We need one tracked ground robot for our field trials. It's a one-off, so don't plan for a second. It drives itself from one stored satellite waypoint to the next on grass, gravel and paths, and uses sonar to keep clear of whatever is in the way. We only go out in dry weather. It must see things from 0.6 m ahead of its tracks out to 5 m, and we want to aim the sensors by hand on site. They'll catch branches, so they should give way, not break.

It travels in an estate car and through doorways: at most 850 mm long, 700 wide and 400 high, with the sensors in any position. Two of us lift it, so keep it under 30 kg empty. On top it carries 5 kg of whatever we're testing. I want about 1 m/s, a 20 degree slope with that load, and it has to stand on that slope with the power off. Give it 45 mm under the belly. Our other field kit runs on 24 V, so this should too. Plan for half an hour of driving at no more than 270 W. There must be a stop button anyone can hit, and it must also stop if the radio link drops. Batteries have to come out in the field without touching the tracks.

Cost matters moderately: buy good standard parts where they exist, but no exotic ones. We have a lathe, a mill, a sheet folder and rolls, a welder and a couple of printers. Laser cutting, anodising, moulding, casting and circuit boards can all be bought locally.

---

**What the slope and a bad landing ask**

I budget 26 kg for the robot. Adding up catalogue masses comes nearer 28 kg, so I size the drives for 33 kg with the load. On 20 degrees the weight pulls back with 33 × 9.81 × sin 20° = 111 N. With about 45 N for track drag, and the belt's cord at 113 mm radius, each side needs 156 / 2 × 0.113 = 8.8 N m to climb and 6.3 N m to stand.

The structural case is a drop off a kerb onto one wheel at 3 g: 33 × 9.81 × 3 = 970 N.

**Where two long motors fit**

The tracks are bought snow-blower belts, 120 mm wide with 22 pairs of inner lugs. A moulded belt of our own makes no sense for one robot.

A 100 W motor with gearhead, brake and encoder is 218 mm long behind its mounting face, plus a 32 mm shaft. Two of them in line with the drive axles need 500 mm between the walls. With walls, tracks and outer frames that makes about 774 mm, which won't pass the 700 mm limit. So the motors lie across the belly one behind the other, 98 and 177 mm behind the drive axles, and chains bring the torque forward. The hull is then 340 mm wide and the robot 602 mm over the outer screw heads.

**Torque from motor to track**

The motor gives 0.318 N m at 3000 rpm. An 18:1 gearhead and a 12:24 chain at 78% give 0.318 × 36 × 0.78 = 8.9 N m a side, just above the 8.8 needed. The driver's current limit allows 20 N m for short pulls and turns. Speed is 3000 / 36 = 83 rpm, or 0.98 m/s. A spring-applied brake of 0.4 N m on each motor holds 0.4 × 36 = 14.4 N m at the wheel without current.

Slots in the belly let each motor bracket slide 2 mm forward and 10 mm back to tension its 06B chain.

**Wheels that suit a bought belt**

Twelve pegs on each face of a 220 mm drive wheel push on the lugs. The cord runs 2.85 mm inside the rubber, so twelve lug pitches close exactly round the wheel. At 20 N m the pegs see 20 / 0.102 = 196 N. If one pair took it all at the tips, a 14 mm peg would see about 9 MPa at its root, and about 4 MPa in steady driving. HDPE yields at about 25 MPa, so it stands both.

Both wheels are turned from HDPE, and the drive wheel's pegs are then milled, since a mould can't pay for itself here. Their 26 mm rims run in the 29 mm gap between the lug rows and guide the belt. Screws clamp on aluminium sleeves in the web, because plastic under a screw head creeps.

**Holding the wheels from both sides**

A stub axle would carry 970 N at 67 mm from the hull bearing, 65 N m, and its second bearing would take the sprocket's place. I put a truss outside each track with a second bearing, which brings the landing moment down to 26 N m. The truss is 10 mm 6061, laser-cut, with its bearing seats bored afterwards. Two 12 mm spacer plates tie it to the hull through the track loop.

The drive axle is C45, turned, in two 6204 bearings. The hull bearing locates it. It slides in the truss bearing, with its shoulder 1 mm clear and the wheel hub's nose 0.5 mm clear, so frame errors of less than 0.5 mm can't squeeze the bearings.

To tension the track I could slide both ends of the idler axle, but the two ends must then be kept parallel. Instead the idler runs on a crank with 6 mm throw, turned from 7075. Turning it moves the wheel 3 mm forward to fit the belt or 9 mm back, which takes up about 18 mm of stretch. One M8 screw inside the hull locks it.

**Sonar that sees past the tracks**

A sensor on the nose would sit 44 mm behind the front of the tracks, which would shade it to the sides. One sweeping sensor leaves one side unwatched while it looks at the other, and adds a servo to knock. So there are two hand-set booms, each with its own transducer, fired in turn.

Each boom swings 51 degrees in and 46 out and telescopes by 50 mm. The head post's axis stays ahead of the tracks in every setting. To swing fully inward, a boom needs the other turned out of its way. The pivots are held by disc springs of 830 N. At a friction of 0.15 and 10 mm of total friction radius that is about 1.2 N m, so a fully drawn boom gives way at about 5.5 N. A lock screw in a groove stops the rod from turning or pulling out.

**Hull, hatch and supply**

The walls are 6 mm 6061, laser-cut, with bearing-housing and crank bores finished to size. The nose is 2 mm 5052, rolled and folded; belly, tail and hatch are laser-cut sheet. Sawn 20 × 10 bars tie the walls together.

The logic sits in a bought protective case bolted to the hatch, which also carries the load. Two screws free the hatch, and a slotted stay holds it at 55 degrees. With their leads pulled off and their clamps unscrewed, the batteries then lift straight out.

The stop button's post is a strip of 4 mm 5052, screwed to the right wall and folded outward at the top. Washers keep it 0.8 mm clear of the swinging hatch, and its screw heads stay 3 mm inside the track, which can wander 1.5 mm. A slap of 150 N on the button acts 25 mm beside the strip and puts about 40 MPa into it; a sideways push of 60 N puts in about 110 MPa. 5052 yields at about 190.

Two 12.8 V, 10 Ah LiFePO4 blocks hold 256 Wh. At full rated load the motors draw about 200 / 0.8 = 250 W, and brakes and logic about 20 W. The stop button, a start button and a relay held in by the radio link lie in series with the main contactor's coil. Once broken, the chain stays open until start is pressed, and the brakes close with it.

**Cables that bend with the hatch**

The looms to the case pass a clip near the hinge, hang in a loop and enter through one seven-hole gland in the case floor. Four sonar wires leave through a front gland. The stop button's two leads leave through a gland in the tail and cross its post through a hole above the track. A plastic sleeve must cover them there, because two leads worn bare on the hole's edge would bridge the button; it isn't in the model yet. The transducer leads lie slack over the booms, so they follow swing and reach.

**Assembly and service**

1. Belly, walls with housings and spacer plates, axles, motors and chains.
2. Power units, cross bars, nose (slid on from the side), tail, stop button's post, batteries.
3. Hatch with its case, then the sensor deck.
4. Last, each track goes on slack with its two wheels, then the circlip and the truss. The crank draws the belt taut.

A track therefore comes off without opening a drive.

**Check against the brief**

- Length 850 mm: met. 574 mm over new tracks; 770 mm with a boom ahead, fully out, its head turned in and the idlers drawn right back.
- Width 700 mm: met. 602 mm, or 624 mm with both booms swung out.
- Height 400 mm: met. About 345 mm at the ribbon loop above the sonar boards.
- 30 kg: 26 kg budgeted, perhaps 28; to be weighed.
- 5 kg on top: allowed for in the drive and frame; the bought lid is to be tested with the load strapped on, when it bears over 200 N. The lid slopes 13 degrees, and a 20 degree climb tilts it to 33, where 5 kg pulls backward with 5 × 9.81 × sin 33° = 27 N. So two 25 mm webbing straps with cam buckles go with the robot, though its parts list still lacks them. Each runs under a bridge between two slots on either side of the hatch, and is threaded with the hatch open. Drawn to 50 N, they press the load down with about 160 N, and at a friction of 0.2 that holds (160 + 41) × 0.2 = 40 N. Two 10 mm HDPE pads keep the load off the lid's aerial, which is 8 mm high. Glue doesn't hold on the PP lid, so each pad has two sunk screws with lock nuts inside.
- Driving from waypoint to waypoint: to be tested, on grass, gravel and paths. Satellite receiver, compass, encoders and computer are aboard, but the control software is still to be written.
- About 1 m/s: met, 0.98 m/s.
- Climbing 20 degrees: to be tested. On paper it's 8.9 against 8.8 N m, so there is almost no continuous margin, and turning on the slope uses the short-time torque. If the tracks drag more than 45 N, the gearheads need a higher ratio, which costs speed.
- Standing without power: met, 14.4 against 6.3 N m.
- Belly clearance 45 mm: met, 51 mm under the bracket screws.
- 24 V, 270 W, half an hour: met by calculation; 135 of 256 Wh. The 270 W hold for steady driving only: short peaks of 24 A draw about 610 W, and exceed the batteries' 20 A continuous rating but not their 30 A peak.
- Seeing from 0.6 m: met for distance, missed for width. The ranging chip is blind for 0.41 m, so 0.54 m ahead of the tracks with the booms fully out. Two narrow beams don't cover the robot's full width that close: a 39 mm face at 50 kHz sends one about 25 degrees wide from null to null, so 0.6 m ahead of the tracks the two span about 0.4 m of 0.6 m. Further transducers are needed; their number and places are to be worked out, and the cover is then to be tested.
- Seeing to 5 m: to be tested.
- Hand aiming: met; only changing a boom's reach takes a hex key.
- Giving way to branches: missed. A boom gives way only to sideways knocks, after which it must be aimed again. A push on the sensor from straight ahead must reach about 1.2 / 0.053 = 23 N first, and a boom that is against its stop, or struck from above, doesn't yield. Each boom needs a spring joint between rod and head that bends every way and straightens again; at the root, the boom plate 7 mm below the boom would block it. How stiff it must be to keep the aim, and whether the rigid boom behind it stands a branch, is to be worked out.
- Lost link: to be tested. The stop chain opens when the controller's relay drops, and a program that hangs could hold that relay in. So a hardware timer on the controller board holds it, for half a second after each pulse, and a steady output doesn't restart the timer. The program gives one pulse for each fresh link message. The robot thus runs on for about 0.5 m before the chain opens. That the program pulses for nothing else is what the test must show.
- Stop button: it breaks the same chain. On the tail panel it would sit between the tracks, only 96 mm above the ground. So it stands on a post at the tail and faces up, beside load and hatch, with its head 303 mm above the ground and about 130 mm above the track there. Whether anyone can hit it on a moving robot is to be tested.
- Battery access: met, once the load is off the lid, after two hatch screws and, per battery, four clamp screws and its push-on leads.
- Dry weather: met, and no more than that. The hatch has no gasket and the sonar boards are open.
- Cost: not costed; bought parts and outside work are to be priced before anything is ordered.

**Next step**

Work out the booms' spring joints and the further transducers, and add them. The model below doesn't have them yet, but only the sonar waits for them.

design.py (build123d, millimetres) builds the pieces and their assembly, and ends with product, the parts list, where each made piece names the folder of its shop programs. Its other words: bodies: what moves as one, the first standing still; joins: how the copies of a body hold; joints: a tree, each at 0 in the pose drawn; stops: copies that meet at the end of a range; loops: pins that close a linkage; couples: gears, screws, belts and cables; rolls: how it runs on the floor; cables: drawn only; order: each copy with the way it comes from, and how far; show: about six seconds of the product at work; along: threaded on before the wire is fixed; in_place: wound, tied or threaded where it sits; carries: the load of its use; yearly: how many are made in a year; spec: the ratings, loads, sizes and flows of such a product; drives: what moves each axis; tools: tool points with their payload. Part 1 of 4:

FILE: design.py
"""Tracked waypoint robot with two telescopic sonar booms.

x points to the rear, z up; the origin lies on the floor under the drive axles. The robot's left side is -y.
"Out" is the distance from the robot's middle plane; "station" and "height" are measured along and above the sloping deck.
"""
import functools
import math

from build123d import *


LEFT, RIGHT = SIDES = (-1, 1)
PITCH = {3: 0.5, 4: 0.7, 5: 0.8, 6: 1.0, 8: 1.25}  # ISO 261 coarse threads
CLEAR = {3: 3.4, 4: 4.5, 5: 5.5, 6: 6.6}  # ISO 273 clearance holes
NUT = {3: (5.5, 2.4), 4: (7, 3.2), 5: (8, 4.7), 8: (13, 6.8)}  # ISO 4032: across flats, height
THIN_NUT_H, DOME_R, DOME_AT, DOME_HEX_H, DOME_THREAD = 4, 6.15, 9.85, 6.4, 9.6  # ISO 4035 and DIN 1587, M8
WASHER_T, M5_WASHER_T, NYLON_T, CLINCH_HOLE_D = 1.6, 1, 1, 4.2
# DIN 2093 disc springs: outside, bore, thickness, fitted height. Free they are 1.45 and 0.75 high, so they press with 830 and 330 N
PIVOT_SPRING, STAY_SPRING = (20, 8.2, 0.9, 1.1), (10, 5.2, 0.5, 0.56)
ON_BASE = (Align.CENTER, Align.CENTER, Align.MIN)
LEAD_IN = 0.5

# Tracks
WHEEL_R, IDLER_R, CENTRES = 110, 70, 356
TRACK_W, TRACK_OUT, BELT_T = 120, 240, 8
CLEATS, CLEAT_H, CLEAT_BASE, CLEAT_TIP, CLEAT_GAP, CLEAT_START = 21, 12, 15, 6, 16, 7
STUD_ROWS, STUD_PITCH, STUD_W, STUD_H, STUD_PAD_OUT = 5, 7.5, 4.5, 1.5, 40
LUGS, LUG_H, LUG_BASE, LUG_TIP, LUG_INNER, LUG_OUTER = 22, 20, 42, 6, 14.5, 50
CORD = 2.85  # the cord lies this far inside the rubber, so that 22 lugs suit 12 pegs
AXLE_Z, IDLER_Z = WHEEL_R + BELT_T + CLEAT_H, IDLER_R + BELT_T + CLEAT_H
TILT = math.degrees(math.asin((WHEEL_R - IDLER_R) / CENTRES))
IDLER_X = CENTRES * math.cos(math.radians(TILT))
AXLES = [(0, AXLE_Z), (IDLER_X, IDLER_Z)]
# Each idler runs on the crank of a dead axle. Turning the axle moves it 3 forward, to fit the track, or 9 back, which takes up 18 of stretch
THROW, THROW_AT = 6, 240

# Wheels
RIM_W, WEB_T, WHEEL_DISH_R, IDLER_DISH_R = 26, 10, 93, 60  # the rims run between the two rows of lugs
PEGS, PEG_R, PEG_D, PEG_L, PEG_TIP = 12, 102, 14, 24, 1
WHEEL_TURN = 20
HUB_D, HUB_FLANGE_D, HUB_FLANGE_T, HUB_PCD, HUB_BOSS_D, HUB_NOSE_D, HUB_NOSE_L = 54, 82, 8, 70, 42, 28, 2  # flange inboard
WEB_SLEEVE_D, WEB_SLEEVE_PRESS, WEB_COLLAR_D, WEB_COLLAR_T = 10, 0.08, 15, 2  # the wheel screws clamp metal on metal
SEAT_PLAY, WHEEL_PLAY = 0.03, 0.15  # taken off each shaft or spigot that slides into a metal bore, or a plastic one

# Hull
NOSE_R, HULL_OUT, SKIN_T, SLOPE = 92, 170, 2, 2 * TILT
WALL_T, BELLY_T, BELLY_Z, TAIL_X, BEND_R = 6, 3, 56, 412, 2  # walls, belly and tail
WALL_IN, FLOOR_Z, EDGE_OUT = HULL_OUT - WALL_T, BELLY_Z + BELLY_T, HULL_OUT - WALL_T / 2
NOSE_END, NOSE_X = 156, -86  # angle at which the nose's roll ends, and its flat front
CHIN_Z, LAP_Z, BELLY_FRONT, LAP_X, LAP_EDGE = 89, BELLY_Z - SKIN_T, -48, (-37, 400), 8  # nose and tail lap under the belly, on sealant
HINGE_STATION, HINGE_LEAF, HINGE_T, HINGE_L, HINGE_KNUCKLES, HINGE_SCREW = 31, 25, 1.2, 320, 16, 13
HINGE_R, HINGE_PIN_D, HINGE_PLAY = 2.4, 2, 0.1
HINGE_AXIS = HINGE_R + HINGE_PLAY
HATCH_END, SEAM, HATCH_OPEN = 405, 1, 55
STAY_AT, STAY_STUD_AT, STAY_DROP, STAY_W, STAY_T, STAY_HOLE_D, STAY_SLOT_FROM = 75, 100, 14, 12, 3, 5.3, 23  # behind the hinge and below the deck
STAY_OUT, STAY_NOTCH, STAY_HOOK = WALL_IN - NUT[5][1] - NYLON_T, 5, 1  # the open stay drops into a notch
STAY_ANGLE, STAY_ANGLE_T, STAY_ANGLE_L, STAY_ANGLE_HOLE, STAY_ANGLE_PITCH = 20, 3, 32, STAY_DROP - SKIN_T, 21
CLIP_D, CLIP_T, CLIP_W, CLIP_REACH = 13, 1.6, 12, 15
BAR_W, BAR_T, BAR_HOLES, BAR_END_PITCH, BAR_THREAD = 20, 10, (-130, -60, 0, 60, 130), 10, 12  # cross bars
LEG_X, LEG_Y, LEG_D, LEG_FOOT_Z, LEG_HOLE_D = (-46, 20), BAR_HOLES[3], 8, 196, (12, 10)
NOSE_SCREW_ANGLES, NOSE_SCREW_Z, BELLY_SCREW_X, TAIL_SCREW_Z, EDGE_THREAD = (150, 100), 120, (-15, 60, 150, 225, 300, 375), (78, 110), 9
HATCH_SCREW_STATION = HATCH_END - 16

# Trusses and their spacer plates
TRUSS_H, TRUSS_T, TRUSS_IN, TRUSS_LIP_T, FACING_T, FACING_HOLE_D = 76, 10, 283, 1.5, 2, 48
RIM_SCREW_R, RIM_SCREW_PITCH, WINDOW_R = 31, 42, 1.5
CROSS_AT, CROSS_SIDE, CROSS_TIP, CHORD_IN, CHORD_TIP, CHORD_HALF = 107, (35, 174), 13, 24, 5, 54
SPACER_AT, SPACER_T, SPACER_L, SPACER_THREAD = (141, 251), 12, TRUSS_IN - HULL_OUT, 16
SPACER_WINDOWS, SPACER_WINDOW_H, SPACER_WINDOW_R = ((10, 37), (47, 103)), 42, 5
TRUSS_OUT = TRUSS_IN + TRUSS_T

# Bearings (6204-2RS), housings and axles
BEARING_BORE, BEARING_D, BEARING_W, BEARING_CORNER, INNER_RING_D, OUTER_RING_BORE = 20, 47, 14, 1, 28, 41
SPIGOT_D, HOUSING_D, HOUSING_FLANGE_D, HOUSING_FLANGE_T, HOUSING_L, HOUSING_PCD = 54, 56, 76, 8, 24, 65
SHOULDER_D, SHOULDER_T, SEAL_W = 41.4, 2, 7  # the 6204's abutment, and a lip seal 25 x 47 x 7
AXLE_D, COLLAR_D, COLLAR_W, AXLE_BORE, AXLE_BORE_DEPTH, END_FLOAT = 25, 30, 6, 12, 100, 0.5
BEARING_SEAT_D, TIGHT_JOURNAL_D, SLIP_JOURNAL_D = BEARING_D - 0.01, BEARING_BORE + 0.01, BEARING_BORE - 0.01  # seats M7; journals k6 at the hull, g6 at the truss
HULL_BEARING_OUT, TRUSS_BEARING_OUT = WALL_IN + SHOULDER_T, TRUSS_OUT - TRUSS_LIP_T - BEARING_W
HUB_OUT = TRACK_OUT - WEB_T / 2 - HUB_FLANGE_T
HUB_L = TRUSS_BEARING_OUT - HUB_OUT - END_FLOAT
DRIVE_END_OUT, AXLE_CENTRE_D = 131, 3.5
HUB_KEY, SPROCKET_KEY, MOTOR_KEY = (8, 7, 32, 4), (6, 6, 16, 3.5), (5, 5, 18, 3)  # DIN 6885 A: width, height, length, depth in the shaft
HUB_KEY_OUT, KEY_PLAY = 250, 0.3

# Idler bearings (6807-2RS, as wide across as the 6204) and cranked axles
IDLER_BORE, IDLER_BEARING_W, IDLER_CORNER, IDLER_INNER_D, IDLER_OUTER_BORE, IDLER_LAND_D = 35, 7, 0.3, 38.5, 43.5, 44
IDLER_HUB_L, CRANK_D, CRANK_SPIGOT_D, CRANK_SOCKET, CRANK_SOCKET_DEPTH = 30, 38, 16, 10, 12
CRANK_END = TRUSS_BEARING_OUT - 2 * END_FLOAT  # the crank's end face keeps the truss's rear bearing in its seat
CRANK_THREAD, CRANK_THREAD_DEPTH, CRANK_WASHER = 8, 23, (23, 8.4, 4)  # DIN 6340
CIRCLIP_D, CIRCLIP_T, CIRCLIP_GAP, CIRCLIP_GROOVE_D, CIRCLIP_GROOVE_W = 38.3, 1.5, 4, 33.7, 1.6  # flat-wire circlip SW 35
IDLER_FLOAT = 0.2  # between the outer bearing and the circlip's groove
CRANK_START, CIRCLIP_OUT = WALL_IN + END_FLOAT, HUB_OUT + IDLER_HUB_L + IDLER_FLOAT

# Gearmotors and chains (ISO 606 06B)
CHAIN_PITCH, ROLLER_D, CHAIN_INNER_W, CHAIN_PLATE_H, CHAIN_PLATE_T, CHAIN_PIN_D = 9.525, 6.35, 5.72, 8.2, 1.3, 3.3
AXLE_TEETH, MOTOR_TEETH, LINKS = 24, 12, {LEFT: 40, RIGHT: 56}
TOOTH_W, TOOTH_SEAT_R, TOOTH_TIP, SPROCKET_HUB_L, SPROCKET_OUT = 5.2, 3.25, 2.4, 14, 132
TOOTH_SEAT_ANGLE, TOOTH_FLANK, TOOTH_RELIEF_W, TOOTH_RELIEF_H = 138, 0.12, 1.2, 4  # ISO 606 tooth gap and side relief
AXLE_SPROCKET_HUB_D, MOTOR_SPROCKET_HUB_D, SET_SCREW_AT = 36, 25, 6
SPROCKET_L = SPROCKET_HUB_L + TOOTH_W
CHAIN_OUT, SPROCKET_KEY_OUT = SPROCKET_OUT + SPROCKET_L - TOOTH_W / 2, SPROCKET_OUT + 10
MOTOR_Z, MOTOR_OUT, GEARHEAD_D, GEARHEAD_L, MOTOR_D, MOTOR_L, ENCODER_D, ENCODER_L = 98, 124, 62, 62, 60, 106, 52, 22
PILOT_D, MOTOR_PCD, MOTOR_SHAFT_D, MOTOR_SHAFT_L, BRAKE_D, BRAKE_L = 40, 52, 14, 32, 56, 28
MOTOR_LEADS_AT, BRAKE_LEADS_AT, ENCODER_PLUG_AT = -158, -182, -207
BRACKET_W, BRACKET_H, BRACKET_FOOT, BRACKET_T = 64, 75, 50, 6
BRACKET_TRAVEL = (-2, 10)  # from where a new chain is taut; 10 takes up more than a pair of links
BRACKET_SCREWS = [(x, z) for x in (-18, 18) for z in (-12, -34)]

# Supply and switchgear
BATTERY_L, BATTERY_W, BATTERY_H, BATTERY_X, BATTERY_OUT, BATTERY_PAD_T = 151, 65, 94, 290, 82, 3  # 12.8 V 10 Ah block, on its side
TAB_IN, TAB_PITCH, TAB_L = 18, 45, 7
CLAMP_W, CLAMP_FOOT, CLAMP_PLAY, CLAMP_SQUEEZE, CLAMP_PITCH = 40, 18, 1, 1, 24
CLAMP_SPAN, CLAMP_H = BATTERY_H + 2 * CLAMP_PLAY, BATTERY_W + BATTERY_PAD_T - CLAMP_SQUEEZE
BATTERY_TRAY_SPAN, BATTERY_TRAY_W, BATTERY_TRAY_LIP, BATTERY_Z = BATTERY_L + 1, 80, 14, FLOOR_Z + SKIN_T
CLAMP_SCREW = CLAMP_SPAN / 2 + SKIN_T + 11
EAR_T, EAR_W, EAR_REACH = 3, 14, 6
# Each unit: x, y, turn, then length (along its ears), width and height
DRIVER, CONVERTER = (10, 0, 90, 80, 66, 22), (16, -85, 0, 58, 40, 22)
FUSE, CONTACTOR, RETURN_DIODE = (370, 108, 90, 40, 20, 18), (378, -60, 90, 44, 32, 34), (386, 25, 90, 24, 20, 12)
START_Y, BUTTON_Z, BUTTON_D, BUTTON_L = 55, 96, 22, 30
TAIL_GLAND_Y, TAIL_GLAND_Z, TAIL_GLAND_D = 146, 78, 12
# The stop button's post stands between the right wall and its track, on washers that keep it clear of the hatch
M4_WASHER_T, STOP_POST_X, STOP_POST_FOOT, STOP_POST_T, STOP_POST_BEND_R, STOP_POST_REACH = 0.8, (386, 440), 61, 4, 6, 47
STOP_POST_IN, STOP_X, STOP_BESIDE, STOP_Z = HULL_OUT + M4_WASHER_T, 413, 27, 280
STOP_POST_SCREWS, STOP_LEADS_AT, STOP_LEADS_D, BAR_HEAD_WAY_D = [(391, 67), (404, 94), (391, 114)], (432, 175), 8, 9
MASTER_Y, MASTER_Z, MASTER_HOLE_D, MASTER_PITCH, MASTER_L = -120, 94, 35, 50, 24
PANEL_Z, PANEL_FUSE_Y, PANEL_FUSE_D, PANEL_FUSE_L, JACK_Y, JACK_D, JACK_L = 104, (92, 144), 12, 30, 118, 8, 13  # logic fuse, charging fuse and charging socket
PANEL_HOLES = [*((y, PANEL_Z, PANEL_FUSE_D + 0.3) for y in PANEL_FUSE_Y), (JACK_Y, PANEL_Z, JACK_D + 0.3),
               (START_Y, BUTTON_Z, BUTTON_D + 0.5),  # IEC 60947-5-1 22 mm cut-out
               (TAIL_GLAND_Y, TAIL_GLAND_Z, TAIL_GLAND_D + 0.5),
               (MASTER_Y, MASTER_Z, MASTER_HOLE_D), *((MASTER_Y + way * MASTER_PITCH / 2, MASTER_Z, CLEAR[4]) for way in SIDES)]

# Protective case
CASE_STATION, PAD_T, CASE_L, CASE_W, CASE_R, CASE_WALL = 175, 10, 190, 256, 20, 3.5
CASE_SEAM, CASE_TOP, FLANGE, FLANGE_H, LID_FLANGE_H, LID_R, BAND_H = 82, 117, 8, 12, 15, 16, 4
RIB_Y, RIB_T, HINGE_Y = (45, 78), 4, 61.5
HANDLE_X, HANDLE_Z, HANDLE_D = 108, 38, 12
PAD_FRONT, PAD_REAR, PAD_W = 60, 270, 252
STRAP_W, STRAP_T, TIE_MOUNT_AT, TIE_MOUNT_W, TIE_MOUNT_T = 52, 1.5, (40, 44), 19, 1.5
LASHING_X, LASHING_Y, LASHING_W = (-35, 35), (146, 158), 25  # pairs of slots in the hatch for the load's straps
LOAD_PAD_L, LOAD_PAD_W, LOAD_PAD_T, LOAD_PAD_SEAT, LOAD_PAD_HOLE_D = 150, 34, 10, 6, 14  # these stand higher than the aerial; their screw heads lie sunk
LOAD_PAD_SCREW_X = (-60, 60)
LOAD_PAD_SCREWS = [(x, side * HINGE_Y) for x in LOAD_PAD_SCREW_X for side in SIDES]
CASE_BOLTS = [(x, y) for x in (-70, 70) for y in (-100, 100)]
CASE_SPACER_D, TRAY_L, TRAY_W, TRAY_Z = 20, 160, 224, CASE_WALL + PAD_T  # the spacers spread the screws' clamp over the plastic floor
FLOOR_GLAND, FLOOR_GLAND_D, GLAND_WAY_D = (-48, -52), 20, 32
FRONT_GLAND_Z, FRONT_GLAND_D, AERIAL_AT, AERIAL_D = 44, 12, (12, -68), 6.5
COMPUTER, RECEIVER = (42, -40, 90, 84, 66, 26), (48, 52, 90, 44, 40, 14)
RADIO, COMPASS = (-18, -97, 0, 52, 24, 14), (-10, 92, 0, 26, 22, 10)

# Circuit boards: length, width, screw holes and plugs, from the board's middle
BOARD_T, BOARD_R, BOARD_HOLE_D, BOARD_LIFT = 1.6, 1.5, 3.2, 4
RANGING_SIZE, RANGING_HOLES, RANGING_AT = (45, 42), [(-18.5, 17), (18.5, 5)], {LEFT: (-38, -39), RIGHT: (-38, 10)}
RANGING_PLUGS = {"link": (2, -14), "transducer": (15, 15)}
INTERFACE_SIZE, INTERFACE_HOLES, INTERFACE_AT = (48, 60), [(-20, -26), (20, 26), (20, -14)], (16, -8)
INTERFACE_PLUGS = {"case": (4, -14), "left": (-16, -9), "ribbon": (-13, 19)}
CONTROLLER_SIZE, CONTROLLER_AT = (68, 92), (-40, 24)
CONTROLLER_HOLES = [(x, y) for x in (-30, 30) for y in (-42, 42)]
CONTROLLER_PLUGS = {"stop": (-17, -39), "supply": (-4, -39), "driver": (9, -39), "left encoder": (-2, -30), "right encoder": (16, -30),
                    "sonar": (-25, 24), "compass": (-16, 19), "computer": (25, -2)}
RIBBON_W, RIBBON_T, RIBBON_TOP, LINK_PLUG_H, RIBBON_GRIP = 12, 0.6, (-63, 63), 10, 4

# Sensor deck
BOOM_PLATE_X, BOOM_PLATE_W, BOOM_PLATE_T, BOOM_PLATE_TOP, PLATE_R = (-100, 50), 170, 5, 235, 8
BOARD_PLATE_X, BOARD_PLATE_W, BOARD_PLATE_T, BOARD_PLATE_TOP = (-62, 40), 130, 3, 260
PILLAR_AT, PILLAR_D, SPARE_HOLES = (-48, 35), 7, [(-68, 70), (40, 66)]
LEG_L, PILLAR_L = BOOM_PLATE_TOP - BOOM_PLATE_T - LEG_FOOT_Z, BOARD_PLATE_TOP - BOARD_PLATE_T - BOOM_PLATE_TOP

# Booms; distances are from the root post's axis
ROOT_X, ROOT_Y = -29, 75
BOOM_YAW, BOOM_REACH, HEAD_YAW = {LEFT: -2, RIGHT: 44}, {LEFT: 170, RIGHT: 218}, {LEFT: 7, RIGHT: -35}  # yaw counts outward
REACH_MIN, REACH_MAX = 169, 219
BOOM_THREAD, BOOM_STUD_L, BOOM_STUD_BACK, PIVOT_D = 8, 48, 15.5, 8.2
POST_D, POST_H, POST_FLATS, POST_FLATS_H, POST_STUD_L, BOOM_AXIS = 16, 25, 13, 22, 15, 14
SLEEVE_FROM = POST_FLATS / 2 + 2 * NUT[BOOM_THREAD][1]  # post, two nuts and sleeve are drawn up solid
SLEEVE_TO, SLEEVE_D, SLEEVE_BORE_FROM = 105, 13.5, 34
LOCK_AT, LOCK_BOSS_D, LOCK_LUG, LOCK_LUG_W, LOCK_LUG_R = 98, 15, 10.5, 10, 2
ROD_D, ROD_L, ROD_NECK, ROD_STUD_L = 11, 118, 16, 31
GROOVE_W, GROOVE_DEPTH, ROD_PLAY, ROD_CENTRE_D = 5.1, 3, 0.06, 2
BUFFER_X, BUFFER_GAP, BUFFER_W, BUFFER_L, BUFFER_H, BUFFER_PITCH, BUFFER_THREAD = -18, 18, 12, 24, 20, 14, 9  # the block that the root's dome nut meets
# Heads; x runs back from the head post's axis, y outward, z up from the post's base
HEAD_T, HEAD_BEND_R, HEAD_SIDE, HEAD_FRONT, HEAD_BACK, HEAD_FOOT, HEAD_TOP, HEAD_LEG_END, HEAD_LEG_FROM = 3, 3, 18, -12, 10, 11, 52, 33.5, 12
SENSOR_W, SENSOR_H, SENSOR_T, SENSOR_Z, SENSOR_R, TRANSDUCER_Y = 53, 52, 5, 37, 4, 53
HEAD_CORNER_R, HEAD_SPARE_HOLE, SENSOR_SCREWS = 5, (2, 44), [(29, SENSOR_Z + way * 10.5) for way in SIDES]
TRANSDUCER_D, TRANSDUCER_FACE_D, TRANSDUCER_SEAT_D, TRANSDUCER_SEAT = 43, 39, 43.2, 2.5
SENSOR_FACE, SENSOR_FROM = HEAD_FRONT - HEAD_BEND_R, HEAD_SIDE + HEAD_T + HEAD_BEND_R


# ---------------------------------------------------------------- places

def polar(radius, angle, x=0.0, y=0.0):
    return x + radius * math.cos(math.radians(angle)), y + radius * math.sin(math.radians(angle))


def ring(diameter, count, start=0.0):
    return [polar(diameter / 2, start + k * 360 / count) for k in range(count)]


def facing(origin, way):
    """A place whose z points along way."""
    return Location(Plane(origin=origin, z_dir=way))


def outboard(side, out, x=0.0, z=0.0, turn=0.0):
    """A place on one side whose z points away from the hull."""
    run, rise = polar(1, turn)
    return Location(Plane(origin=(x, side * out, z), x_dir=(run, 0, rise), z_dir=(0, side, 0)))


def upright(y):
    """The place of a piece that is drawn in side view."""
    return Pos(0, y, 0) * Location(Plane.XZ)


def deck_point(station, height=0.0):
    return polar(station, -SLOPE, *polar(NOSE_R + height, 90 - SLOPE, 0, AXLE_Z))


def deck(station, y=0.0, height=0.0):
    x, z = deck_point(station, height)
    return Pos(x, y, z) * Rot(0, SLOPE, 0)


def case(x=0.0, y=0.0, z=0.0):
    return deck(CASE_STATION + x, y, PAD_T + z)


def under_deck(x):
    """The height of the deck's underside."""
    start = deck_point(0, -SKIN_T)
    return start[1] - (x - start[0]) * math.tan(math.radians(SLOPE))


def nose_line(inset, floor):
    """So far inside the nose's face: the end of the roll, the crease, the chin, and the heel where the chin meets a floor."""
    start, x, chin = polar(NOSE_R - inset, NOSE_END, 0, AXLE_Z), NOSE_X + inset, CHIN_Z + inset * math.tan(math.radians(45 / 2))
    return [start, (x, start[1] + (start[0] - x) / math.tan(math.radians(NOSE_END))), (x, chin), (x + chin - floor, floor)]


CRANK = polar(-THROW, THROW_AT, IDLER_X, IDLER_Z)  # where the idler's axle sits in wall and truss
TRUSS_L, TRUSS_TILT = math.dist(AXLES[0], CRANK), math.degrees(math.atan2(AXLE_Z - CRANK[1], CRANK[0]))
TRUSS_BORES = [(0, 0), (TRUSS_L, 0)]


def truss_point(along, across):
    return polar(across, 90 - TRUSS_TILT, *polar(along, -TRUSS_TILT, 0, AXLE_Z))


def lower_normal(big, small):
    """Direction of the normal to the lower run of a band round two wheels, and the angle between its runs and the line of centres."""
    lean = math.degrees(math.asin((big[2] - small[2]) / math.dist(big[:2], small[:2])))
    return math.degrees(math.atan2(small[1] - big[1], small[0] - big[0])) - 90 + lean, lean


def loop_runs(big, small, cords):
    lean = math.radians(lower_normal(big, small)[1])
    straight = math.dist(big[:2], small[:2]) * math.cos(lean)
    return (math.pi + 2 * lean) * cords[0], straight, (math.pi - 2 * lean) * cords[1], straight


def on_loop(run, big, small, cords):
    """Point and outward direction on a band, run mm along its cord from the bottom of the big wheel, up round the front."""
    runs, normal = loop_runs(big, small, cords), lower_normal(big, small)[0]
    run %= sum(runs)
    for (x, y, radius), cord, arc, straight in ((big, cords[0], *runs[:2]), (small, cords[1], *runs[2:])):
        normal -= math.degrees(min(run, arc) / cord)
        if run <= arc + straight + 1e-9:
            return polar(max(run - arc, 0), normal - 90, *polar(radius, normal, x, y)), normal
        run -= arc + straight


def pitch_radius(teeth):
    return CHAIN_PITCH / 2 / math.sin(math.pi / teeth)


CHAIN_CORDS = [teeth * CHAIN_PITCH / math.tau for teeth in (AXLE_TEETH, MOTOR_TEETH)]


def sprocket_circles(motor_x):
    return (0, AXLE_Z, pitch_radius(AXLE_TEETH)), (motor_x, MOTOR_Z, pitch_radius(MOTOR_TEETH))


def taut(links):
    """Where the motor stands when a chain of so many links is taut."""
    x = 100.0
    for _ in range(20):
        x += (links * CHAIN_PITCH - sum(loop_runs(*sprocket_circles(x), CHAIN_CORDS))) / 2
    return x


MOTOR_X = {side: taut(LINKS[side]) for side in SIDES}


def rollers(side):
    circles = sprocket_circles(MOTOR_X[side])
    first = math.radians(lower_normal(*circles)[0] - WHEEL_TURN) % (math.tau / AXLE_TEETH) * CHAIN_CORDS[0]
    return [on_loop(first + k * CHAIN_PITCH, *circles, CHAIN_CORDS) for k in range(LINKS[side])]


def ears(unit):
    x, y, turn, length = unit[:4]
    return [polar(way * (length / 2 + EAR_REACH), turn, x, y) for way in (-1, 1)]


def shifted(points, by):
    return [(x + by[0], y + by[1]) for x, y in points]


def root(side):
    return Pos(ROOT_X, side * ROOT_Y, BOOM_PLATE_TOP) * Rot(0, 0, -side * BOOM_YAW[side])


def head_post(side):
    return root(side) * Pos(-BOOM_REACH[side], 0, 0)


def head(side):
    return head_post(side) * Rot(0, 0, -side * HEAD_YAW[side])


def along_boom(side, distance):
    """On the boom's axis: z points to the head, x to the lock screw."""
    return root(side) * Location(Plane(origin=(-distance, 0, BOOM_AXIS), x_dir=(0, -1, 0), z_dir=(-1, 0, 0)))


def dome_swing(gap):
    """How far a post turns until its dome nut meets a face that stands this far beside it."""
    return math.degrees(math.asin((gap - DOME_R) / (POST_FLATS / 2 + DOME_AT)))


def shaft_swing(along, beside, radius):
    """How far a post turns until its shaft passes a point at this radius."""
    return math.degrees(math.atan2(beside, along) - math.asin(radius / math.hypot(along, beside)))


BOOM_SWING = (-shaft_swing(ROOT_X - PILLAR_AT[0], ROOT_Y - PILLAR_AT[1], (SLEEVE_D + PILLAR_D) / 2), dome_swing(BUFFER_GAP))
HEAD_SWING = (-dome_swing(HEAD_SIDE), shaft_swing(HEAD_BACK, HEAD_SIDE, (ROD_D - ROD_PLAY) / 2))


def sensor_face(side):
    """The sensor plate's front face: z points back, x outward."""
    return head(side) * Location(Plane(origin=(SENSOR_FACE, 0, SENSOR_Z), x_dir=(0, side, 0), z_dir=(1, 0, 0)))


FLIP = Rot(180, 0, 0)
TAIL_TOP, WALL_END, WALL_NOSE = under_deck(TAIL_X) - SEAM / 2, TAIL_X - SKIN_T, nose_line(SKIN_T, FLOOR_Z)
MOTOR_TURN = {side: max(rollers(side))[1] for side in SIDES}
NOSE_EDGE = [(*((a + b) / 2 for a, b in zip(*WALL_NOSE[2:])), 225), (NOSE_X + SKIN_T, NOSE_SCREW_Z, 180), *((*polar(NOSE_R - SKIN_T, angle, 0, AXLE_Z), angle) for angle in NOSE_SCREW_ANGLES)]
BELLY_EDGE = [(x, FLOOR_Z, -90) for x in BELLY_SCREW_X]
BELLY_SCREWS = [(x, side * EDGE_OUT) for x in BELLY_SCREW_X for side in SIDES]
TAIL_EDGE = [(WALL_END, z, 0) for z in TAIL_SCREW_Z]
LAP_SCREWS = [(x, y) for x in LAP_X for y in BAR_HOLES]
BARS = [*((x, LEG_FOOT_Z - BAR_T / 2, 0) for x in LEG_X), *((*deck_point(s, -SKIN_T - BAR_T / 2), -SLOPE) for s in (HINGE_STATION - HINGE_SCREW, HATCH_SCREW_STATION))]
BAR_SCREWS = [polar(way * BAR_END_PITCH / 2, turn, x, z) for x, z, turn in BARS for way in (-1, 1)]
SPACER_BOLTS = [(along, way * RIM_SCREW_R) for along in SPACER_AT for way in (-1, 1)]
RIM_STATIONS = [k * RIM_SCREW_PITCH for k in range(4)] + [TRUSS_L - k * RIM_SCREW_PITCH for k in range(4, -1, -1)]
RIM_SCREWS = [(-RIM_SCREW_R, 0), *((s, RIM_SCREW_R) for s in RIM_STATIONS), (TRUSS_L + RIM_SCREW_R, 0), *((s, -RIM_SCREW_R) for s in RIM_STATIONS[::-1])]
HOUSING_SCREWS, HUB_SCREWS, MOTOR_SCREWS, PEG_PLACES = ring(HOUSING_PCD, 4, 45), ring(HUB_PCD, 4, 45), ring(MOTOR_PCD, 4, 45), ring(2 * PEG_R, PEGS)
WALL_HOLES = [(CLEAR[4], BAR_SCREWS), (CLEAR[5], shifted(HOUSING_SCREWS, AXLES[0])), (CLEAR[6], [truss_point(*at) for at in SPACER_BOLTS])]
BRACKET_BOLTS = [(MOTOR_X[side] + x, side * (MOTOR_OUT + z)) for side in SIDES for x, z in BRACKET_SCREWS]
CLAMP_HOLES = [(end * CLAMP_SCREW, way * CLAMP_PITCH / 2) for end in SIDES for way in SIDES]
CLAMP_SCREWS = [at for side in SIDES for at in shifted(CLAMP_HOLES, (BATTERY_X, side * BATTERY_OUT))]
STAY_STUD = deck_point(HINGE_STATION + STAY_STUD_AT, -STAY_DROP)
STAY_SCREWS = [(HINGE_STATION + STAY_AT + way * STAY_ANGLE_PITCH / 2, STAY_T + NYLON_T + STAY_ANGLE_HOLE - STAY_OUT) for way in SIDES]
STAY_REACH = math.dist(polar(STAY_DROP + HINGE_AXIS, HATCH_OPEN - 90, *polar(STAY_AT, HATCH_OPEN)), (STAY_STUD_AT, -STAY_DROP - HINGE_AXIS))
NOSE_UNIT_SCREWS = [at for unit in (DRIVER, CONVERTER) for at in ears(unit)]  # these go in from below, so that both units come out through the hatch
HULL_UNIT_SCREWS = [at for unit in (FUSE, CONTACTOR, RETURN_DIODE) for at in ears(unit)]
TRAY_UNIT_SCREWS = [at for unit in (COMPUTER, RECEIVER, RADIO, COMPASS) for at in ears(unit)]
DECK_BOARD_SCREWS = [*(at for side in SIDES for at in shifted(RANGING_HOLES, RANGING_AT[side])), *shifted(INTERFACE_HOLES, INTERFACE_AT)]
TRAY_BOARD_SCREWS = shifted(CONTROLLER_HOLES, CONTROLLER_AT)
TRAY_NUTS = TRAY_UNIT_SCREWS + TRAY_BOARD_SCREWS
LEGS = [(x, side * LEG_Y) for x in LEG_X for side in SIDES]
BUFFERS, BUFFER_HOLES = [(BUFFER_X, side * (ROOT_Y - BUFFER_GAP - BUFFER_L / 2)) for side in SIDES], [(0, way * BUFFER_PITCH / 2) for way in SIDES]
BUFFER_SCREWS, PIVOTS = [at for buffer in BUFFERS for at in shifted(BUFFER_HOLES, buffer)], [(ROOT_X, side * ROOT_Y) for side in SIDES]
BOOM_PLATE_HOLES = LEGS + BUFFER_SCREWS + [(x, side * y) for x, y in SPARE_HOLES for side in SIDES]
PILLARS = [(PILLAR_AT[0], side * PILLAR_AT[1]) for side in SIDES]
HATCH_SCREW_Y = BAR_HOLES[::4]
STRAP_ENDS = (-CASE_L / 2 - FLANGE, HANDLE_X + HANDLE_D / 2)
BOARD_Z = BOARD_PLATE_TOP + BOARD_LIFT


# ---------------------------------------------------------------- shared features

def wrap(circles, grow=0.0):
    """The outline of a band drawn tight round circles that are listed anticlockwise."""
    rounds = [(x, y, radius + grow) for x, y, radius in circles]
    pairs = list(zip(rounds, rounds[1:] + rounds[:1]))
    normals = [math.degrees(math.atan2(b[1] - a[1], b[0] - a[0]) - math.acos((a[2] - b[2]) / math.dist(a[:2], b[:2]))) for a, b in pairs]
    with BuildSketch() as outline:
        with BuildLine():
            for k, (a, b) in enumerate(pairs):
                CenterArc(a[:2], a[2], normals[k - 1], (normals[k] - normals[k - 1]) % 360)
                Line(polar(a[2], normals[k], *a[:2]), polar(b[2], normals[k], *b[:2]))
        make_face()
    return outline.sketch


def half_section(points):
    """A turned piece's half section, from (diameter, z) corners."""
    with BuildSketch(Plane.XZ) as section:
        with BuildLine():
            Polyline([(d / 2, z) for d, z in points], close=True)
        make_face()
    return section.sketch


def shaft_outline(steps, end, lead=LEAD_IN):
    """(diameter, z) corners of a stepped round from its (diameter, start) steps, with every outside corner chamfered."""
    corners = [(steps[0][0] - 2 * lead, steps[0][1]), (steps[0][0], steps[0][1] + lead)]
    for (before, _), (after, z) in zip(steps, steps[1:]):
        if abs(after - before) <= 2 * lead:
            corners += [(before, z - lead), (after, z)]
        elif after > before:
            corners += [(before, z), (after - 2 * lead, z), (after, z + lead)]
        else:
            corners += [(before, z - lead), (before - 2 * lead, z), (after, z)]
    return corners + [(steps[-1][0], end - lead), (steps[-1][0] - 2 * lead, end)]


def bore_outline(d, start, end, lead=LEAD_IN):
    """(diameter, z) corners of a through bore with a lead-in at both mouths, from end back to start."""
    return [(d + 2 * lead, end), (d, end - lead), (d, start + lead), (d + 2 * lead, start)]


def drill_point(d):
    return d / 2 / math.tan(math.radians(59))


def centre_hole(d, z, way):
    """(diameter, z) corners of a 60 degree centre hole that goes in along way, from its tip to its mouth."""
    return [(0, z + way * d / 2 / math.tan(math.radians(30))), (d, z)]


def drilled_depth(d, thread):
    """How deep the full diameter of a blind tapped hole's drill goes."""
    return thread + 3 * PITCH[d]


def blind_thread(d, depth):
    """A blind tapped hole at each current location."""
    Hole(d / 2, depth)
    Hole((d - PITCH[d]) / 2, drilled_depth(d, depth))


def edge_place(x, y, angle, z=0.0):
    return facing((x, y, z), (*polar(1, angle), 0))


def keyseat(key, diameter, z):
    """The floor of a keyseat that faces +x."""
    with BuildSketch(Plane.YZ.offset(diameter / 2 - key[3])) as floor:
        with Locations((0, z)):
            SlotOverall(key[2], key[0], rotation=90)
    return floor.sketch


def keyway_reach(key, bore):
    return bore / 2 - key[3] + key[1] + KEY_PLAY


def keyway(key, bore):
    with BuildSketch() as way:
        Rectangle(keyway_reach(key, bore), key[0], align=(Align.MIN, Align.CENTER))
    return way.sketch


def mouths(part, d):
    """The edges of a piece's bores of one diameter, from the lowest up."""
    return part.edges().filter_by(GeomType.CIRCLE).filter_by(lambda edge: abs(edge.radius - d / 2) < 0.01).group_by(Axis.Z)


def plate(outline, thickness, drilled=()):
    """A flat piece with drilled or tapped holes, given as (size, places)."""
    with BuildPart() as piece:
        extrude(outline, thickness, dir=(0, 0, 1))
        for d, places in drilled:
            with Locations(*places):
                Hole(d / 2)
    return piece.part


def tube(outside, bore, length):
    with BuildPart() as piece:
        Cylinder(outside / 2, length, align=ON_BASE)
        Hole(bore / 2)
    return piece.part


# ---------------------------------------------------------------- hull

def nearest(sketch, points):
    return [sketch.vertices().sort_by_distance((*at, 0))[0] for at in points]


def side_wall_outline(stock=0.0):
    """Its two bores are smaller by so much."""
    with BuildSketch() as outline:
        with BuildLine():
            CenterArc((0, AXLE_Z), NOSE_R - SKIN_T, 90 - SLOPE, NOSE_END - 90 + SLOPE)
            Polyline(*WALL_NOSE, (WALL_END, FLOOR_Z), (WALL_END, under_deck(WALL_END)), deck_point(0, -SKIN_T))
        make_face()
        fillet(nearest(outline, WALL_NOSE[1:3]), 2 * BEND_R)
        for at, d in ((AXLES[0], SPIGOT_D), (CRANK, CRANK_SPIGOT_D)):
            with Locations(at):
                Circle((d - stock) / 2, mode=Mode.SUBTRACT)
    return outline.sketch


def make_side_wall():
    with BuildPart() as wall:
        add(plate(side_wall_outline(), WALL_T, [*WALL_HOLES, (5, [STAY_STUD]), (4, STOP_POST_SCREWS)]))
        chamfer([edge for d in (SPIGOT_D, CRANK_SPIGOT_D) for face in mouths(wall, d) for edge in face], LEAD_IN)
        with Locations(*(edge_place(*at, WALL_T / 2) for at in NOSE_EDGE + BELLY_EDGE + TAIL_EDGE)):
            blind_thread(3, EDGE_THREAD)
    return wall.part


def bar(tapped):
    with BuildPart() as piece:
        Box(2 * WALL_IN, BAR_W, BAR_T)
        with Locations(*((x, 0) for x in tapped)):
            Hole(2)
        with Locations(*(facing((end * WALL_IN, way * BAR_END_PITCH / 2, 0), (end, 0, 0)) for end in SIDES for way in SIDES)):
            blind_thread(4, BAR_THREAD)
    return piece.part


def make_cross_bar():
    return bar(BAR_HOLES)


def make_hatch_bar():
    """The hatch is screwed down on it. It lies at the tail, so that batteries, main fuse and switchgear are open from above."""
    return bar(HATCH_SCREW_Y)


def leg_angle(x):
    """Where a deck leg passes through the nose skin."""
    return math.degrees(math.acos(x / (NOSE_R - SKIN_T / 2)))


def make_nose_skin():
    """A rolled brow, a flat front, a chin, and a lip under the belly's front edge."""
    end, lip = HINGE_STATION - SEAM / 2, LAP_X[0] + LAP_EDGE
    outer, inner = nose_line(0, LAP_Z), nose_line(SKIN_T, BELLY_Z)
    with BuildPart() as skin:
        with BuildSketch() as section:
            with BuildLine():
                for radius in (NOSE_R, NOSE_R - SKIN_T):
                    CenterArc((0, AXLE_Z), radius, 90 - SLOPE, NOSE_END - 90 + SLOPE)
                Polyline(*outer, (lip, LAP_Z), (lip, BELLY_Z), *inner[::-1])
                Polyline(deck_point(0), deck_point(end), deck_point(end, -SKIN_T), deck_point(0, -SKIN_T))
            make_face()
            fillet(nearest(section, inner[1:]), BEND_R)
            fillet(nearest(section, outer[1:]), BEND_R + SKIN_T)
        extrude(amount=HULL_OUT, both=True)
        with Locations(*(edge_place(*at, side * EDGE_OUT) for at in NOSE_EDGE for side in SIDES), *(edge_place(LAP_X[0], LAP_Z, -90, y) for y in BAR_HOLES)):
            Hole(CLEAR[3] / 2, 2 * SKIN_T)
        with Locations(*(edge_place(*deck_point(HINGE_STATION - HINGE_SCREW), 90 - SLOPE, y) for y in BAR_HOLES)):
            Hole(CLEAR[4] / 2, 2 * SKIN_T)
        for x, d in zip(LEG_X, LEG_HOLE_D):
            with Locations(*(edge_place(*polar(NOSE_R, leg_angle(x), 0, AXLE_Z), leg_angle(x), side * LEG_Y) for side in SIDES)):
                Hole(d / 2, 2 * SKIN_T)
    return skin.part


def belly_outline():
    with BuildSketch() as outline:
        with Locations((BELLY_FRONT, 0)):
            Rectangle(WALL_END - BEND_R - BELLY_FRONT, 2 * HULL_OUT, align=(Align.MIN, Align.CENTER))
        with Locations(*shifted(BRACKET_BOLTS, (sum(BRACKET_TRAVEL) / 2, 0))):  # the slots tension the chains; the brackets' feet cover them
            SlotCenterToCenter(BRACKET_TRAVEL[1] - BRACKET_TRAVEL[0], CLEAR[6], mode=Mode.SUBTRACT)
    return outline.sketch


def make_belly():
    return plate(belly_outline(), BELLY_T, [(CLEAR[3], BELLY_SCREWS + NOSE_UNIT_SCREWS), (3, CLAMP_SCREWS + HULL_UNIT_SCREWS + LAP_SCREWS)])


def make_tail_skin():
    """The switch panel, with a lip under the belly's rear edge; the hatch overhangs it."""
    lip, outer, inner = LAP_X[1] - LAP_EDGE, (TAIL_X, LAP_Z), (WALL_END, BELLY_Z)
    with BuildPart() as skin:
        with BuildSketch() as section:
            with BuildLine():
                Polyline((lip, LAP_Z), outer, (TAIL_X, TAIL_TOP), (WALL_END, TAIL_TOP), inner, (lip, BELLY_Z), close=True)
            make_face()
            fillet(nearest(section, [inner]), BEND_R)
            fillet(nearest(section, [outer]), BEND_R + SKIN_T)
        extrude(amount=HULL_OUT, both=True)
        with Locations(*(edge_place(*at, side * EDGE_OUT) for at in TAIL_EDGE for side in SIDES), *(edge_place(LAP_X[1], LAP_Z, -90, y) for y in BAR_HOLES)):
            Hole(CLEAR[3] / 2, 2 * SKIN_T)
        for y, z, d in PANEL_HOLES:
            with Locations(edge_place(TAIL_X, z, 0, -y)):
                Hole(d / 2, 2 * SKIN_T)
    return skin.part


def hatch_outline():
    """x is the station on the deck."""
    start = HINGE_STATION + SEAM / 2
    with BuildSketch() as outline:
        with Locations((start, 0)):
            Rectangle(HATCH_END - start, 2 * HULL_OUT, align=(Align.MIN, Align.CENTER))
        with Locations(*((HINGE_STATION + HINGE_SCREW, y) for y in BAR_HOLES), *((HATCH_SCREW_STATION, y) for y in HATCH_SCREW_Y), *STAY_SCREWS):
            Circle(CLEAR[4] / 2, mode=Mode.SUBTRACT)
        with Locations((CASE_STATION, 0)):
            with Locations(*CASE_BOLTS):
                Circle(CLEAR[5] / 2, mode=Mode.SUBTRACT)
            with Locations(FLOOR_GLAND):
                Circle(GLAND_WAY_D / 2, mode=Mode.SUBTRACT)
            with Locations((STRAP_ENDS[0] - 2, 0), (STRAP_ENDS[1] + 2, 0)):
                SlotCenterToCenter(STRAP_W, 4, rotation=90, mode=Mode.SUBTRACT)
            with Locations(*((x, side * y) for x in LASHING_X for side in SIDES for y in LASHING_Y)):
                SlotCenterToCenter(LASHING_W, 4, mode=Mode.SUBTRACT)
    return outline.sketch


def make_hatch():
    return plate(hatch_outline(), SKIN_T)


def hinge_leaf():
    """One leaf of a brass piano hinge, without its pin; the pin's axis lies along y."""
    knuckle, gap = HINGE_L / HINGE_KNUCKLES, 2 * HINGE_PLAY
    with BuildPart() as leaf:
        with Locations((HINGE_R + gap, 0, 0)):
            Box(HINGE_LEAF - HINGE_R - gap, HINGE_L, HINGE_T, align=(Align.MIN, Align.CENTER, Align.MIN))
        with Locations(*((0, (k + 0.5) * knuckle - HINGE_L / 2, 0) for k in range(0, HINGE_KNUCKLES, 2))):
            Box(2 * HINGE_R, knuckle - 2 * gap, HINGE_T, align=(Align.MIN, Align.CENTER, Align.MIN))
            with Locations((0, 0, HINGE_AXIS)):
                Cylinder(HINGE_R, knuckle - 2 * gap, rotation=(90, 0, 0))
        with Locations(*((HINGE_SCREW, y) for y in BAR_HOLES)):
            Hole(CLEAR[4] / 2)
    return leaf.part


def make_fixed_hinge_leaf():
    with BuildPart() as leaf:
        add(hinge_leaf())
        with Locations((0, 0, HINGE_AXIS)):
            Cylinder(HINGE_PIN_D / 2, HINGE_L, rotation=(90, 0, 0))
    return leaf.part


def make_moving_hinge_leaf():
    with BuildPart() as leaf:
        add(hinge_leaf())
        with Locations(edge_place(0, 0, 90, HINGE_AXIS)):
            Hole((HINGE_PIN_D + HINGE_PLAY) / 2)
    return leaf.part


def stay_outline():
    """Its pivot is the origin. The wall's stud runs in the slot, whose far end stops the hatch; there the stay is pressed down, and its notch locks the hatch open."""
    slot_end = STAY_REACH - (STAY_HOLE_D - 5) / 2
    notch = (slot_end - STAY_HOOK, -STAY_NOTCH)
    with BuildSketch() as outline:
        add(wrap([(0, 0, STAY_W / 2), (slot_end + 2, -STAY_NOTCH, STAY_W / 2), (slot_end + 2, 0, STAY_W / 2)]))
        Circle(STAY_HOLE_D / 2, mode=Mode.SUBTRACT)
        for start in ((STAY_SLOT_FROM, 0), notch):
            SlotCenterPoint(((start[0] + slot_end) / 2, start[1] / 2), start, STAY_HOLE_D, mode=Mode.SUBTRACT)
    return outline.sketch


def make_stay():
    return plate(stay_outline(), STAY_T)


def make_stay_bracket():
    """An angle along x: the leg along y carries the stay's pivot, the leg along z lies under the hatch."""
    with BuildPart() as bracket:
        Box(STAY_ANGLE_L, STAY_ANGLE, STAY_ANGLE_T, align=(Align.CENTER, Align.MIN, Align.MIN))
        Box(STAY_ANGLE_L, STAY_ANGLE_T, STAY_ANGLE, align=(Align.CENTER, Align.MIN, Align.MIN))
        with Locations((0, STAY_ANGLE_HOLE)):
            Hole(2.5)
        with Locations(*(edge_place(way * STAY_ANGLE_PITCH / 2, 0, -90, STAY_ANGLE_HOLE) for way in SIDES)):
            Hole(CLEAR[4] / 2)
    return bracket.part


def make_harness_clip():
    """Its tab lies under z = 0, with the screw at the origin; the loop's axis lies along y."""
    with BuildPart() as clip:
        with BuildSketch(Plane.XZ):
            with Locations((CLIP_REACH, 0)):
                Rectangle(CLIP_REACH + CLIP_W / 2, CLIP_T, align=Align.MAX)
            with Locations((CLIP_REACH, -CLIP_D / 2 - CLIP_T - 0.1)):
                Circle(CLIP_D / 2 + CLIP_T)
                Circle(CLIP_D / 2, mode=Mode.SUBTRACT)
        extrude(amount=CLIP_W / 2, both=True)
        Hole(CLEAR[4] / 2)
    return clip.part


# ---------------------------------------------------------------- running gear

def truss_outline(bore):
    """A round-ended bar with two crosses of webs."""
    with BuildSketch() as windows:
        with BuildLine():
            for way in SIDES:
                Polyline((CROSS_AT - CHORD_HALF, way * CHORD_IN), (CROSS_AT + CHORD_HALF, way * CHORD_IN), (CROSS_AT, way * CHORD_TIP), close=True)
            for way, base in zip(SIDES, CROSS_SIDE):
                half = (abs(base - CROSS_AT) - CROSS_TIP) * (CHORD_IN - CHORD_TIP) / CHORD_HALF
                Polyline((base, -half), (base, half), (CROSS_AT + way * CROSS_TIP, 0), close=True)
        add([Face(wire) for wire in Wire.combine(windows.pending_edges)])
        windows.pending_edges.clear()
        fillet(windows.vertices(), WINDOW_R)
        mirror(about=Plane.YZ.offset(TRUSS_L / 2))
    with BuildSketch() as outline:
        with Locations((TRUSS_L / 2, 0)):
            SlotCenterToCenter(TRUSS_L, TRUSS_H)
        add(windows.sketch, mode=Mode.SUBTRACT)
        with Locations(*TRUSS_BORES):
            Circle(bore / 2, mode=Mode.SUBTRACT)
    return outline.sketch


def make_truss():
    """Both bearing seats are bored from the face that lies on the spacer plates, and end at a lip."""
    with BuildPart() as truss:
        extrude(truss_outline(SHOULDER_D), TRUSS_T, dir=(0, 0, 1))
        with Locations(*(facing((*at, 0), (0, 0, -1)) for at in TRUSS_BORES)):
            Hole(BEARING_SEAT_D / 2, TRUSS_T - TRUSS_LIP_T)
        chamfer(mouths(truss, BEARING_SEAT_D)[0], LEAD_IN)
        with Locations(*SPACER_BOLTS):
            Hole(CLEAR[6] / 2)
        with Locations(*RIM_SCREWS):
            Hole(1.5)
    return truss.part


def truss_facing_outline():
    with BuildSketch() as outline:
        add(truss_outline(FACING_HOLE_D))
        with Locations(*SPACER_BOLTS):
            Circle(CLEAR[6] / 2, mode=Mode.SUBTRACT)
        with Locations(*RIM_SCREWS):
            Circle(CLEAR[3] / 2, mode=Mode.SUBTRACT)
    return outline.sketch


def make_truss_facing():
    return plate(truss_facing_outline(), FACING_T)


def spacer_plate_outline(length):
    """x runs from the hull to the truss."""
    with BuildSketch() as outline:
        with Locations((SPACER_L / 2, 0)):
            Rectangle(length, TRUSS_H)
        for start, end in SPACER_WINDOWS:
            with Locations(((start + end) / 2, 0)):
                RectangleRounded(end - start, SPACER_WINDOW_H, SPACER_WINDOW_R, mode=Mode.SUBTRACT)
    return outline.sketch


def make_spacer_plate():
    with BuildPart() as spacer:
        extrude(spacer_plate_outline(SPACER_L), SPACER_T / 2, both=True)
        with Locations(*(facing((x, way * RIM_SCREW_R, 0), (end, 0, 0)) for x, end in ((0, -1), (SPACER_L, 1)) for way in SIDES)):
            blind_thread(6, SPACER_THREAD)
    return spacer.part


HOUSING_OUTSIDE = shaft_outline([(SPIGOT_D - SEAT_PLAY, 0), (HOUSING_FLANGE_D, WALL_T), (HOUSING_D, WALL_T + HOUSING_FLANGE_T)], HOUSING_L)
HOUSING_INSIDE = [(BEARING_SEAT_D + 2 * LEAD_IN, HOUSING_L), (BEARING_SEAT_D, HOUSING_L - LEAD_IN), (BEARING_SEAT_D, SHOULDER_T), (SHOULDER_D, SHOULDER_T), (SHOULDER_D, 0)]


def make_bearing_housing():
    """One bore takes the 6204 bearing and, outside it, the lip seal."""
    with BuildPart() as housing:
        revolve(half_section(HOUSING_OUTSIDE + HOUSING_INSIDE), Axis.Z)
        with Locations(*HOUSING_SCREWS):
            Hole(2.5)
    return housing.part


# z is the distance out from the robot's middle. The outer journal is a slip fit, so that truss, wheels and track come off by hand;
# its shoulder stands clear of the truss's bearing, so that the frame can't squeeze the axle between its two bearings.
DRIVE_AXLE_OUTSIDE = shaft_outline([(BEARING_BORE - SEAT_PLAY, DRIVE_END_OUT), (TIGHT_JOURNAL_D, HULL_BEARING_OUT), (AXLE_D, HULL_BEARING_OUT + BEARING_W), (COLLAR_D, HUB_OUT - COLLAR_W),
                                    (AXLE_D - SEAT_PLAY, HUB_OUT), (SLIP_JOURNAL_D, TRUSS_BEARING_OUT - 2 * END_FLOAT)], TRUSS_OUT)


def make_drive_axle():
    floor = TRUSS_OUT - AXLE_BORE_DEPTH
    with BuildPart() as axle:
        revolve(half_section([*centre_hole(AXLE_CENTRE_D, DRIVE_END_OUT, 1), *DRIVE_AXLE_OUTSIDE, (AXLE_BORE, TRUSS_OUT), (AXLE_BORE, floor), (0, floor - drill_point(AXLE_BORE))]), Axis.Z)
        extrude(keyseat(HUB_KEY, AXLE_D, HUB_KEY_OUT), AXLE_D, mode=Mode.SUBTRACT)
        extrude(keyseat(SPROCKET_KEY, BEARING_BORE, SPROCKET_KEY_OUT), AXLE_D, mode=Mode.SUBTRACT)
    return axle.part


CRANK_OUTSIDE = shaft_outline([(CRANK_D, HULL_OUT), (IDLER_BORE - SEAT_PLAY, HUB_OUT)], CRANK_END, IDLER_CORNER)
CRANK_SPIGOT = [*shaft_outline([(CRANK_SPIGOT_D - SEAT_PLAY, CRANK_START)], HULL_OUT)[:2], (CRANK_SPIGOT_D - SEAT_PLAY, HULL_OUT)]

CRANK_JOURNAL = [(SLIP_JOURNAL_D, CRANK_END), *shaft_outline([(SLIP_JOURNAL_D, CRANK_END)], TRUSS_OUT)[2:]]


def make_idler_axle():
    """z is the idler's axis; spigot and journal lie off it by the throw. A key in the journal's socket draws the track to 200 N a run, and the screw in the spigot locks the axle to the wall."""
    with BuildPart() as axle:
        revolve(half_section([(0, HULL_OUT), *CRANK_OUTSIDE, (0, CRANK_END)]), Axis.Z)
        with Locations((0, 0, CIRCLIP_OUT)):
            add(tube(CRANK_D, CIRCLIP_GROOVE_D, CIRCLIP_GROOVE_W), mode=Mode.SUBTRACT)
        for pin in (CRANK_SPIGOT, CRANK_JOURNAL):
            revolve(Pos(-THROW, 0, 0) * half_section([(0, pin[0][1]), *pin, (0, pin[-1][1])]), Axis((-THROW, 0, 0), (0, 0, 1)))
        with Locations(facing((-THROW, 0, CRANK_START), (0, 0, -1))):
            blind_thread(CRANK_THREAD, CRANK_THREAD_DEPTH)
        with Locations((-THROW, 0, TRUSS_OUT)):
            Hole(CRANK_SOCKET / 2, 2 * CRANK_SOCKET_DEPTH)
        with BuildSketch(Plane.XY.offset(TRUSS_OUT)):
            with Locations((-THROW, 0)):
                RegularPolygon((CRANK_SOCKET + 0.1) / 2, 6, major_radius=False)
        extrude(amount=-CRANK_SOCKET_DEPTH, mode=Mode.SUBTRACT)
    return axle.part


HUB_STEPS = [(HUB_FLANGE_D, 0), (HUB_D - WHEEL_PLAY, HUB_FLANGE_T)]
HUB_OUTSIDE = shaft_outline([*HUB_STEPS, (HUB_BOSS_D, HUB_FLANGE_T + WEB_T + 1), (HUB_NOSE_D + 2 * LEAD_IN, HUB_L - HUB_NOSE_L)], HUB_L)
IDLER_HUB_OUTSIDE = shaft_outline(HUB_STEPS, IDLER_HUB_L)
IDLER_SEAT = [(BEARING_SEAT_D + 2 * LEAD_IN, 0), (BEARING_SEAT_D, LEAD_IN), (BEARING_SEAT_D, IDLER_BEARING_W), (IDLER_LAND_D, IDLER_BEARING_W)]
IDLER_HUB_INSIDE = [*((d, IDLER_HUB_L - z) for d, z in IDLER_SEAT), *IDLER_SEAT[::-1]]


def make_hub():
    """Its boss centres the drive wheel; its nose meets only the outer bearing's inner ring."""
    with BuildPart() as hub:
        revolve(half_section(HUB_OUTSIDE + bore_outline(AXLE_D, 0, HUB_L)), Axis.Z)
        extrude(keyway(HUB_KEY, AXLE_D), HUB_L, mode=Mode.SUBTRACT)
        with Locations(*HUB_SCREWS):
            Hole(3)
    return hub.part


def make_idler_hub():
    """A bearing is pressed into each end, up to the land between them."""
    with BuildPart() as hub:
        revolve(half_section(IDLER_HUB_OUTSIDE + IDLER_HUB_INSIDE), Axis.Z)
        with Locations(*HUB_SCREWS):
            Hole(3)
    return hub.part


WEB_SLEEVE_OUTSIDE = [(WEB_COLLAR_D, -WEB_COLLAR_T), *shaft_outline([(WEB_COLLAR_D, -WEB_COLLAR_T), (WEB_SLEEVE_D + WEB_SLEEVE_PRESS, 0)], WEB_T, 0.3)[2:]]


def make_web_sleeve():
    """It takes a wheel screw's clamp off the plastic, and drives the wheel as a dowel; its collar keeps the web on the hub's flange."""
    with BuildPart() as sleeve:
        revolve(half_section([(CLEAR[6], -WEB_COLLAR_T), *WEB_SLEEVE_OUTSIDE, (CLEAR[6], WEB_T)]), Axis.Z)
    return sleeve.part


def dish_outline(dish):
    """One face of a wheel, from the rim's inner edge to the bore."""
    depth = (RIM_W - WEB_T) / 2
    return [(2 * dish, RIM_W / 2), (2 * dish - depth, WEB_T / 2), (HUB_D + 2 * LEAD_IN, WEB_T / 2), (HUB_D, WEB_T / 2 - LEAD_IN)]


def wheel(radius, dish):
    face = dish_outline(dish)
    with BuildPart() as piece:
        revolve(half_section(shaft_outline([(2 * radius, -RIM_W / 2)], RIM_W / 2) + face + [(d, -z) for d, z in face[::-1]]), Axis.Z)
        with Locations(*HUB_SCREWS):
            Hole(WEB_SLEEVE_D / 2)
    return piece.part


def make_drive_wheel():
    """The pegs on both faces of its rim drive the track's lugs."""
    with BuildPart() as piece:
        add(wheel(WHEEL_R, WHEEL_DISH_R))
        with Locations(*PEG_PLACES):
            Cylinder(PEG_D / 2, RIM_W + 2 * PEG_L)
        heights = piece.edges().group_by(Axis.Z)
        chamfer(heights[0] + heights[-1], PEG_TIP)
    return piece.part


def make_idler_wheel():
    return wheel(IDLER_R, IDLER_DISH_R)


def tread_block(base, tip, height, width, ends=(0, 0), root=1.0):
    """A rubber block that stands on z = 0 and lies across the track along y; its ends lean in by so much."""
    with BuildPart() as block:
        with Locations((0, 0, (height - root) / 2)):
            Wedge(base, height + root, width, (base - tip) / 2, ends[1], (base + tip) / 2, width - ends[0], rotation=(90, 0, 0))
    return block.part
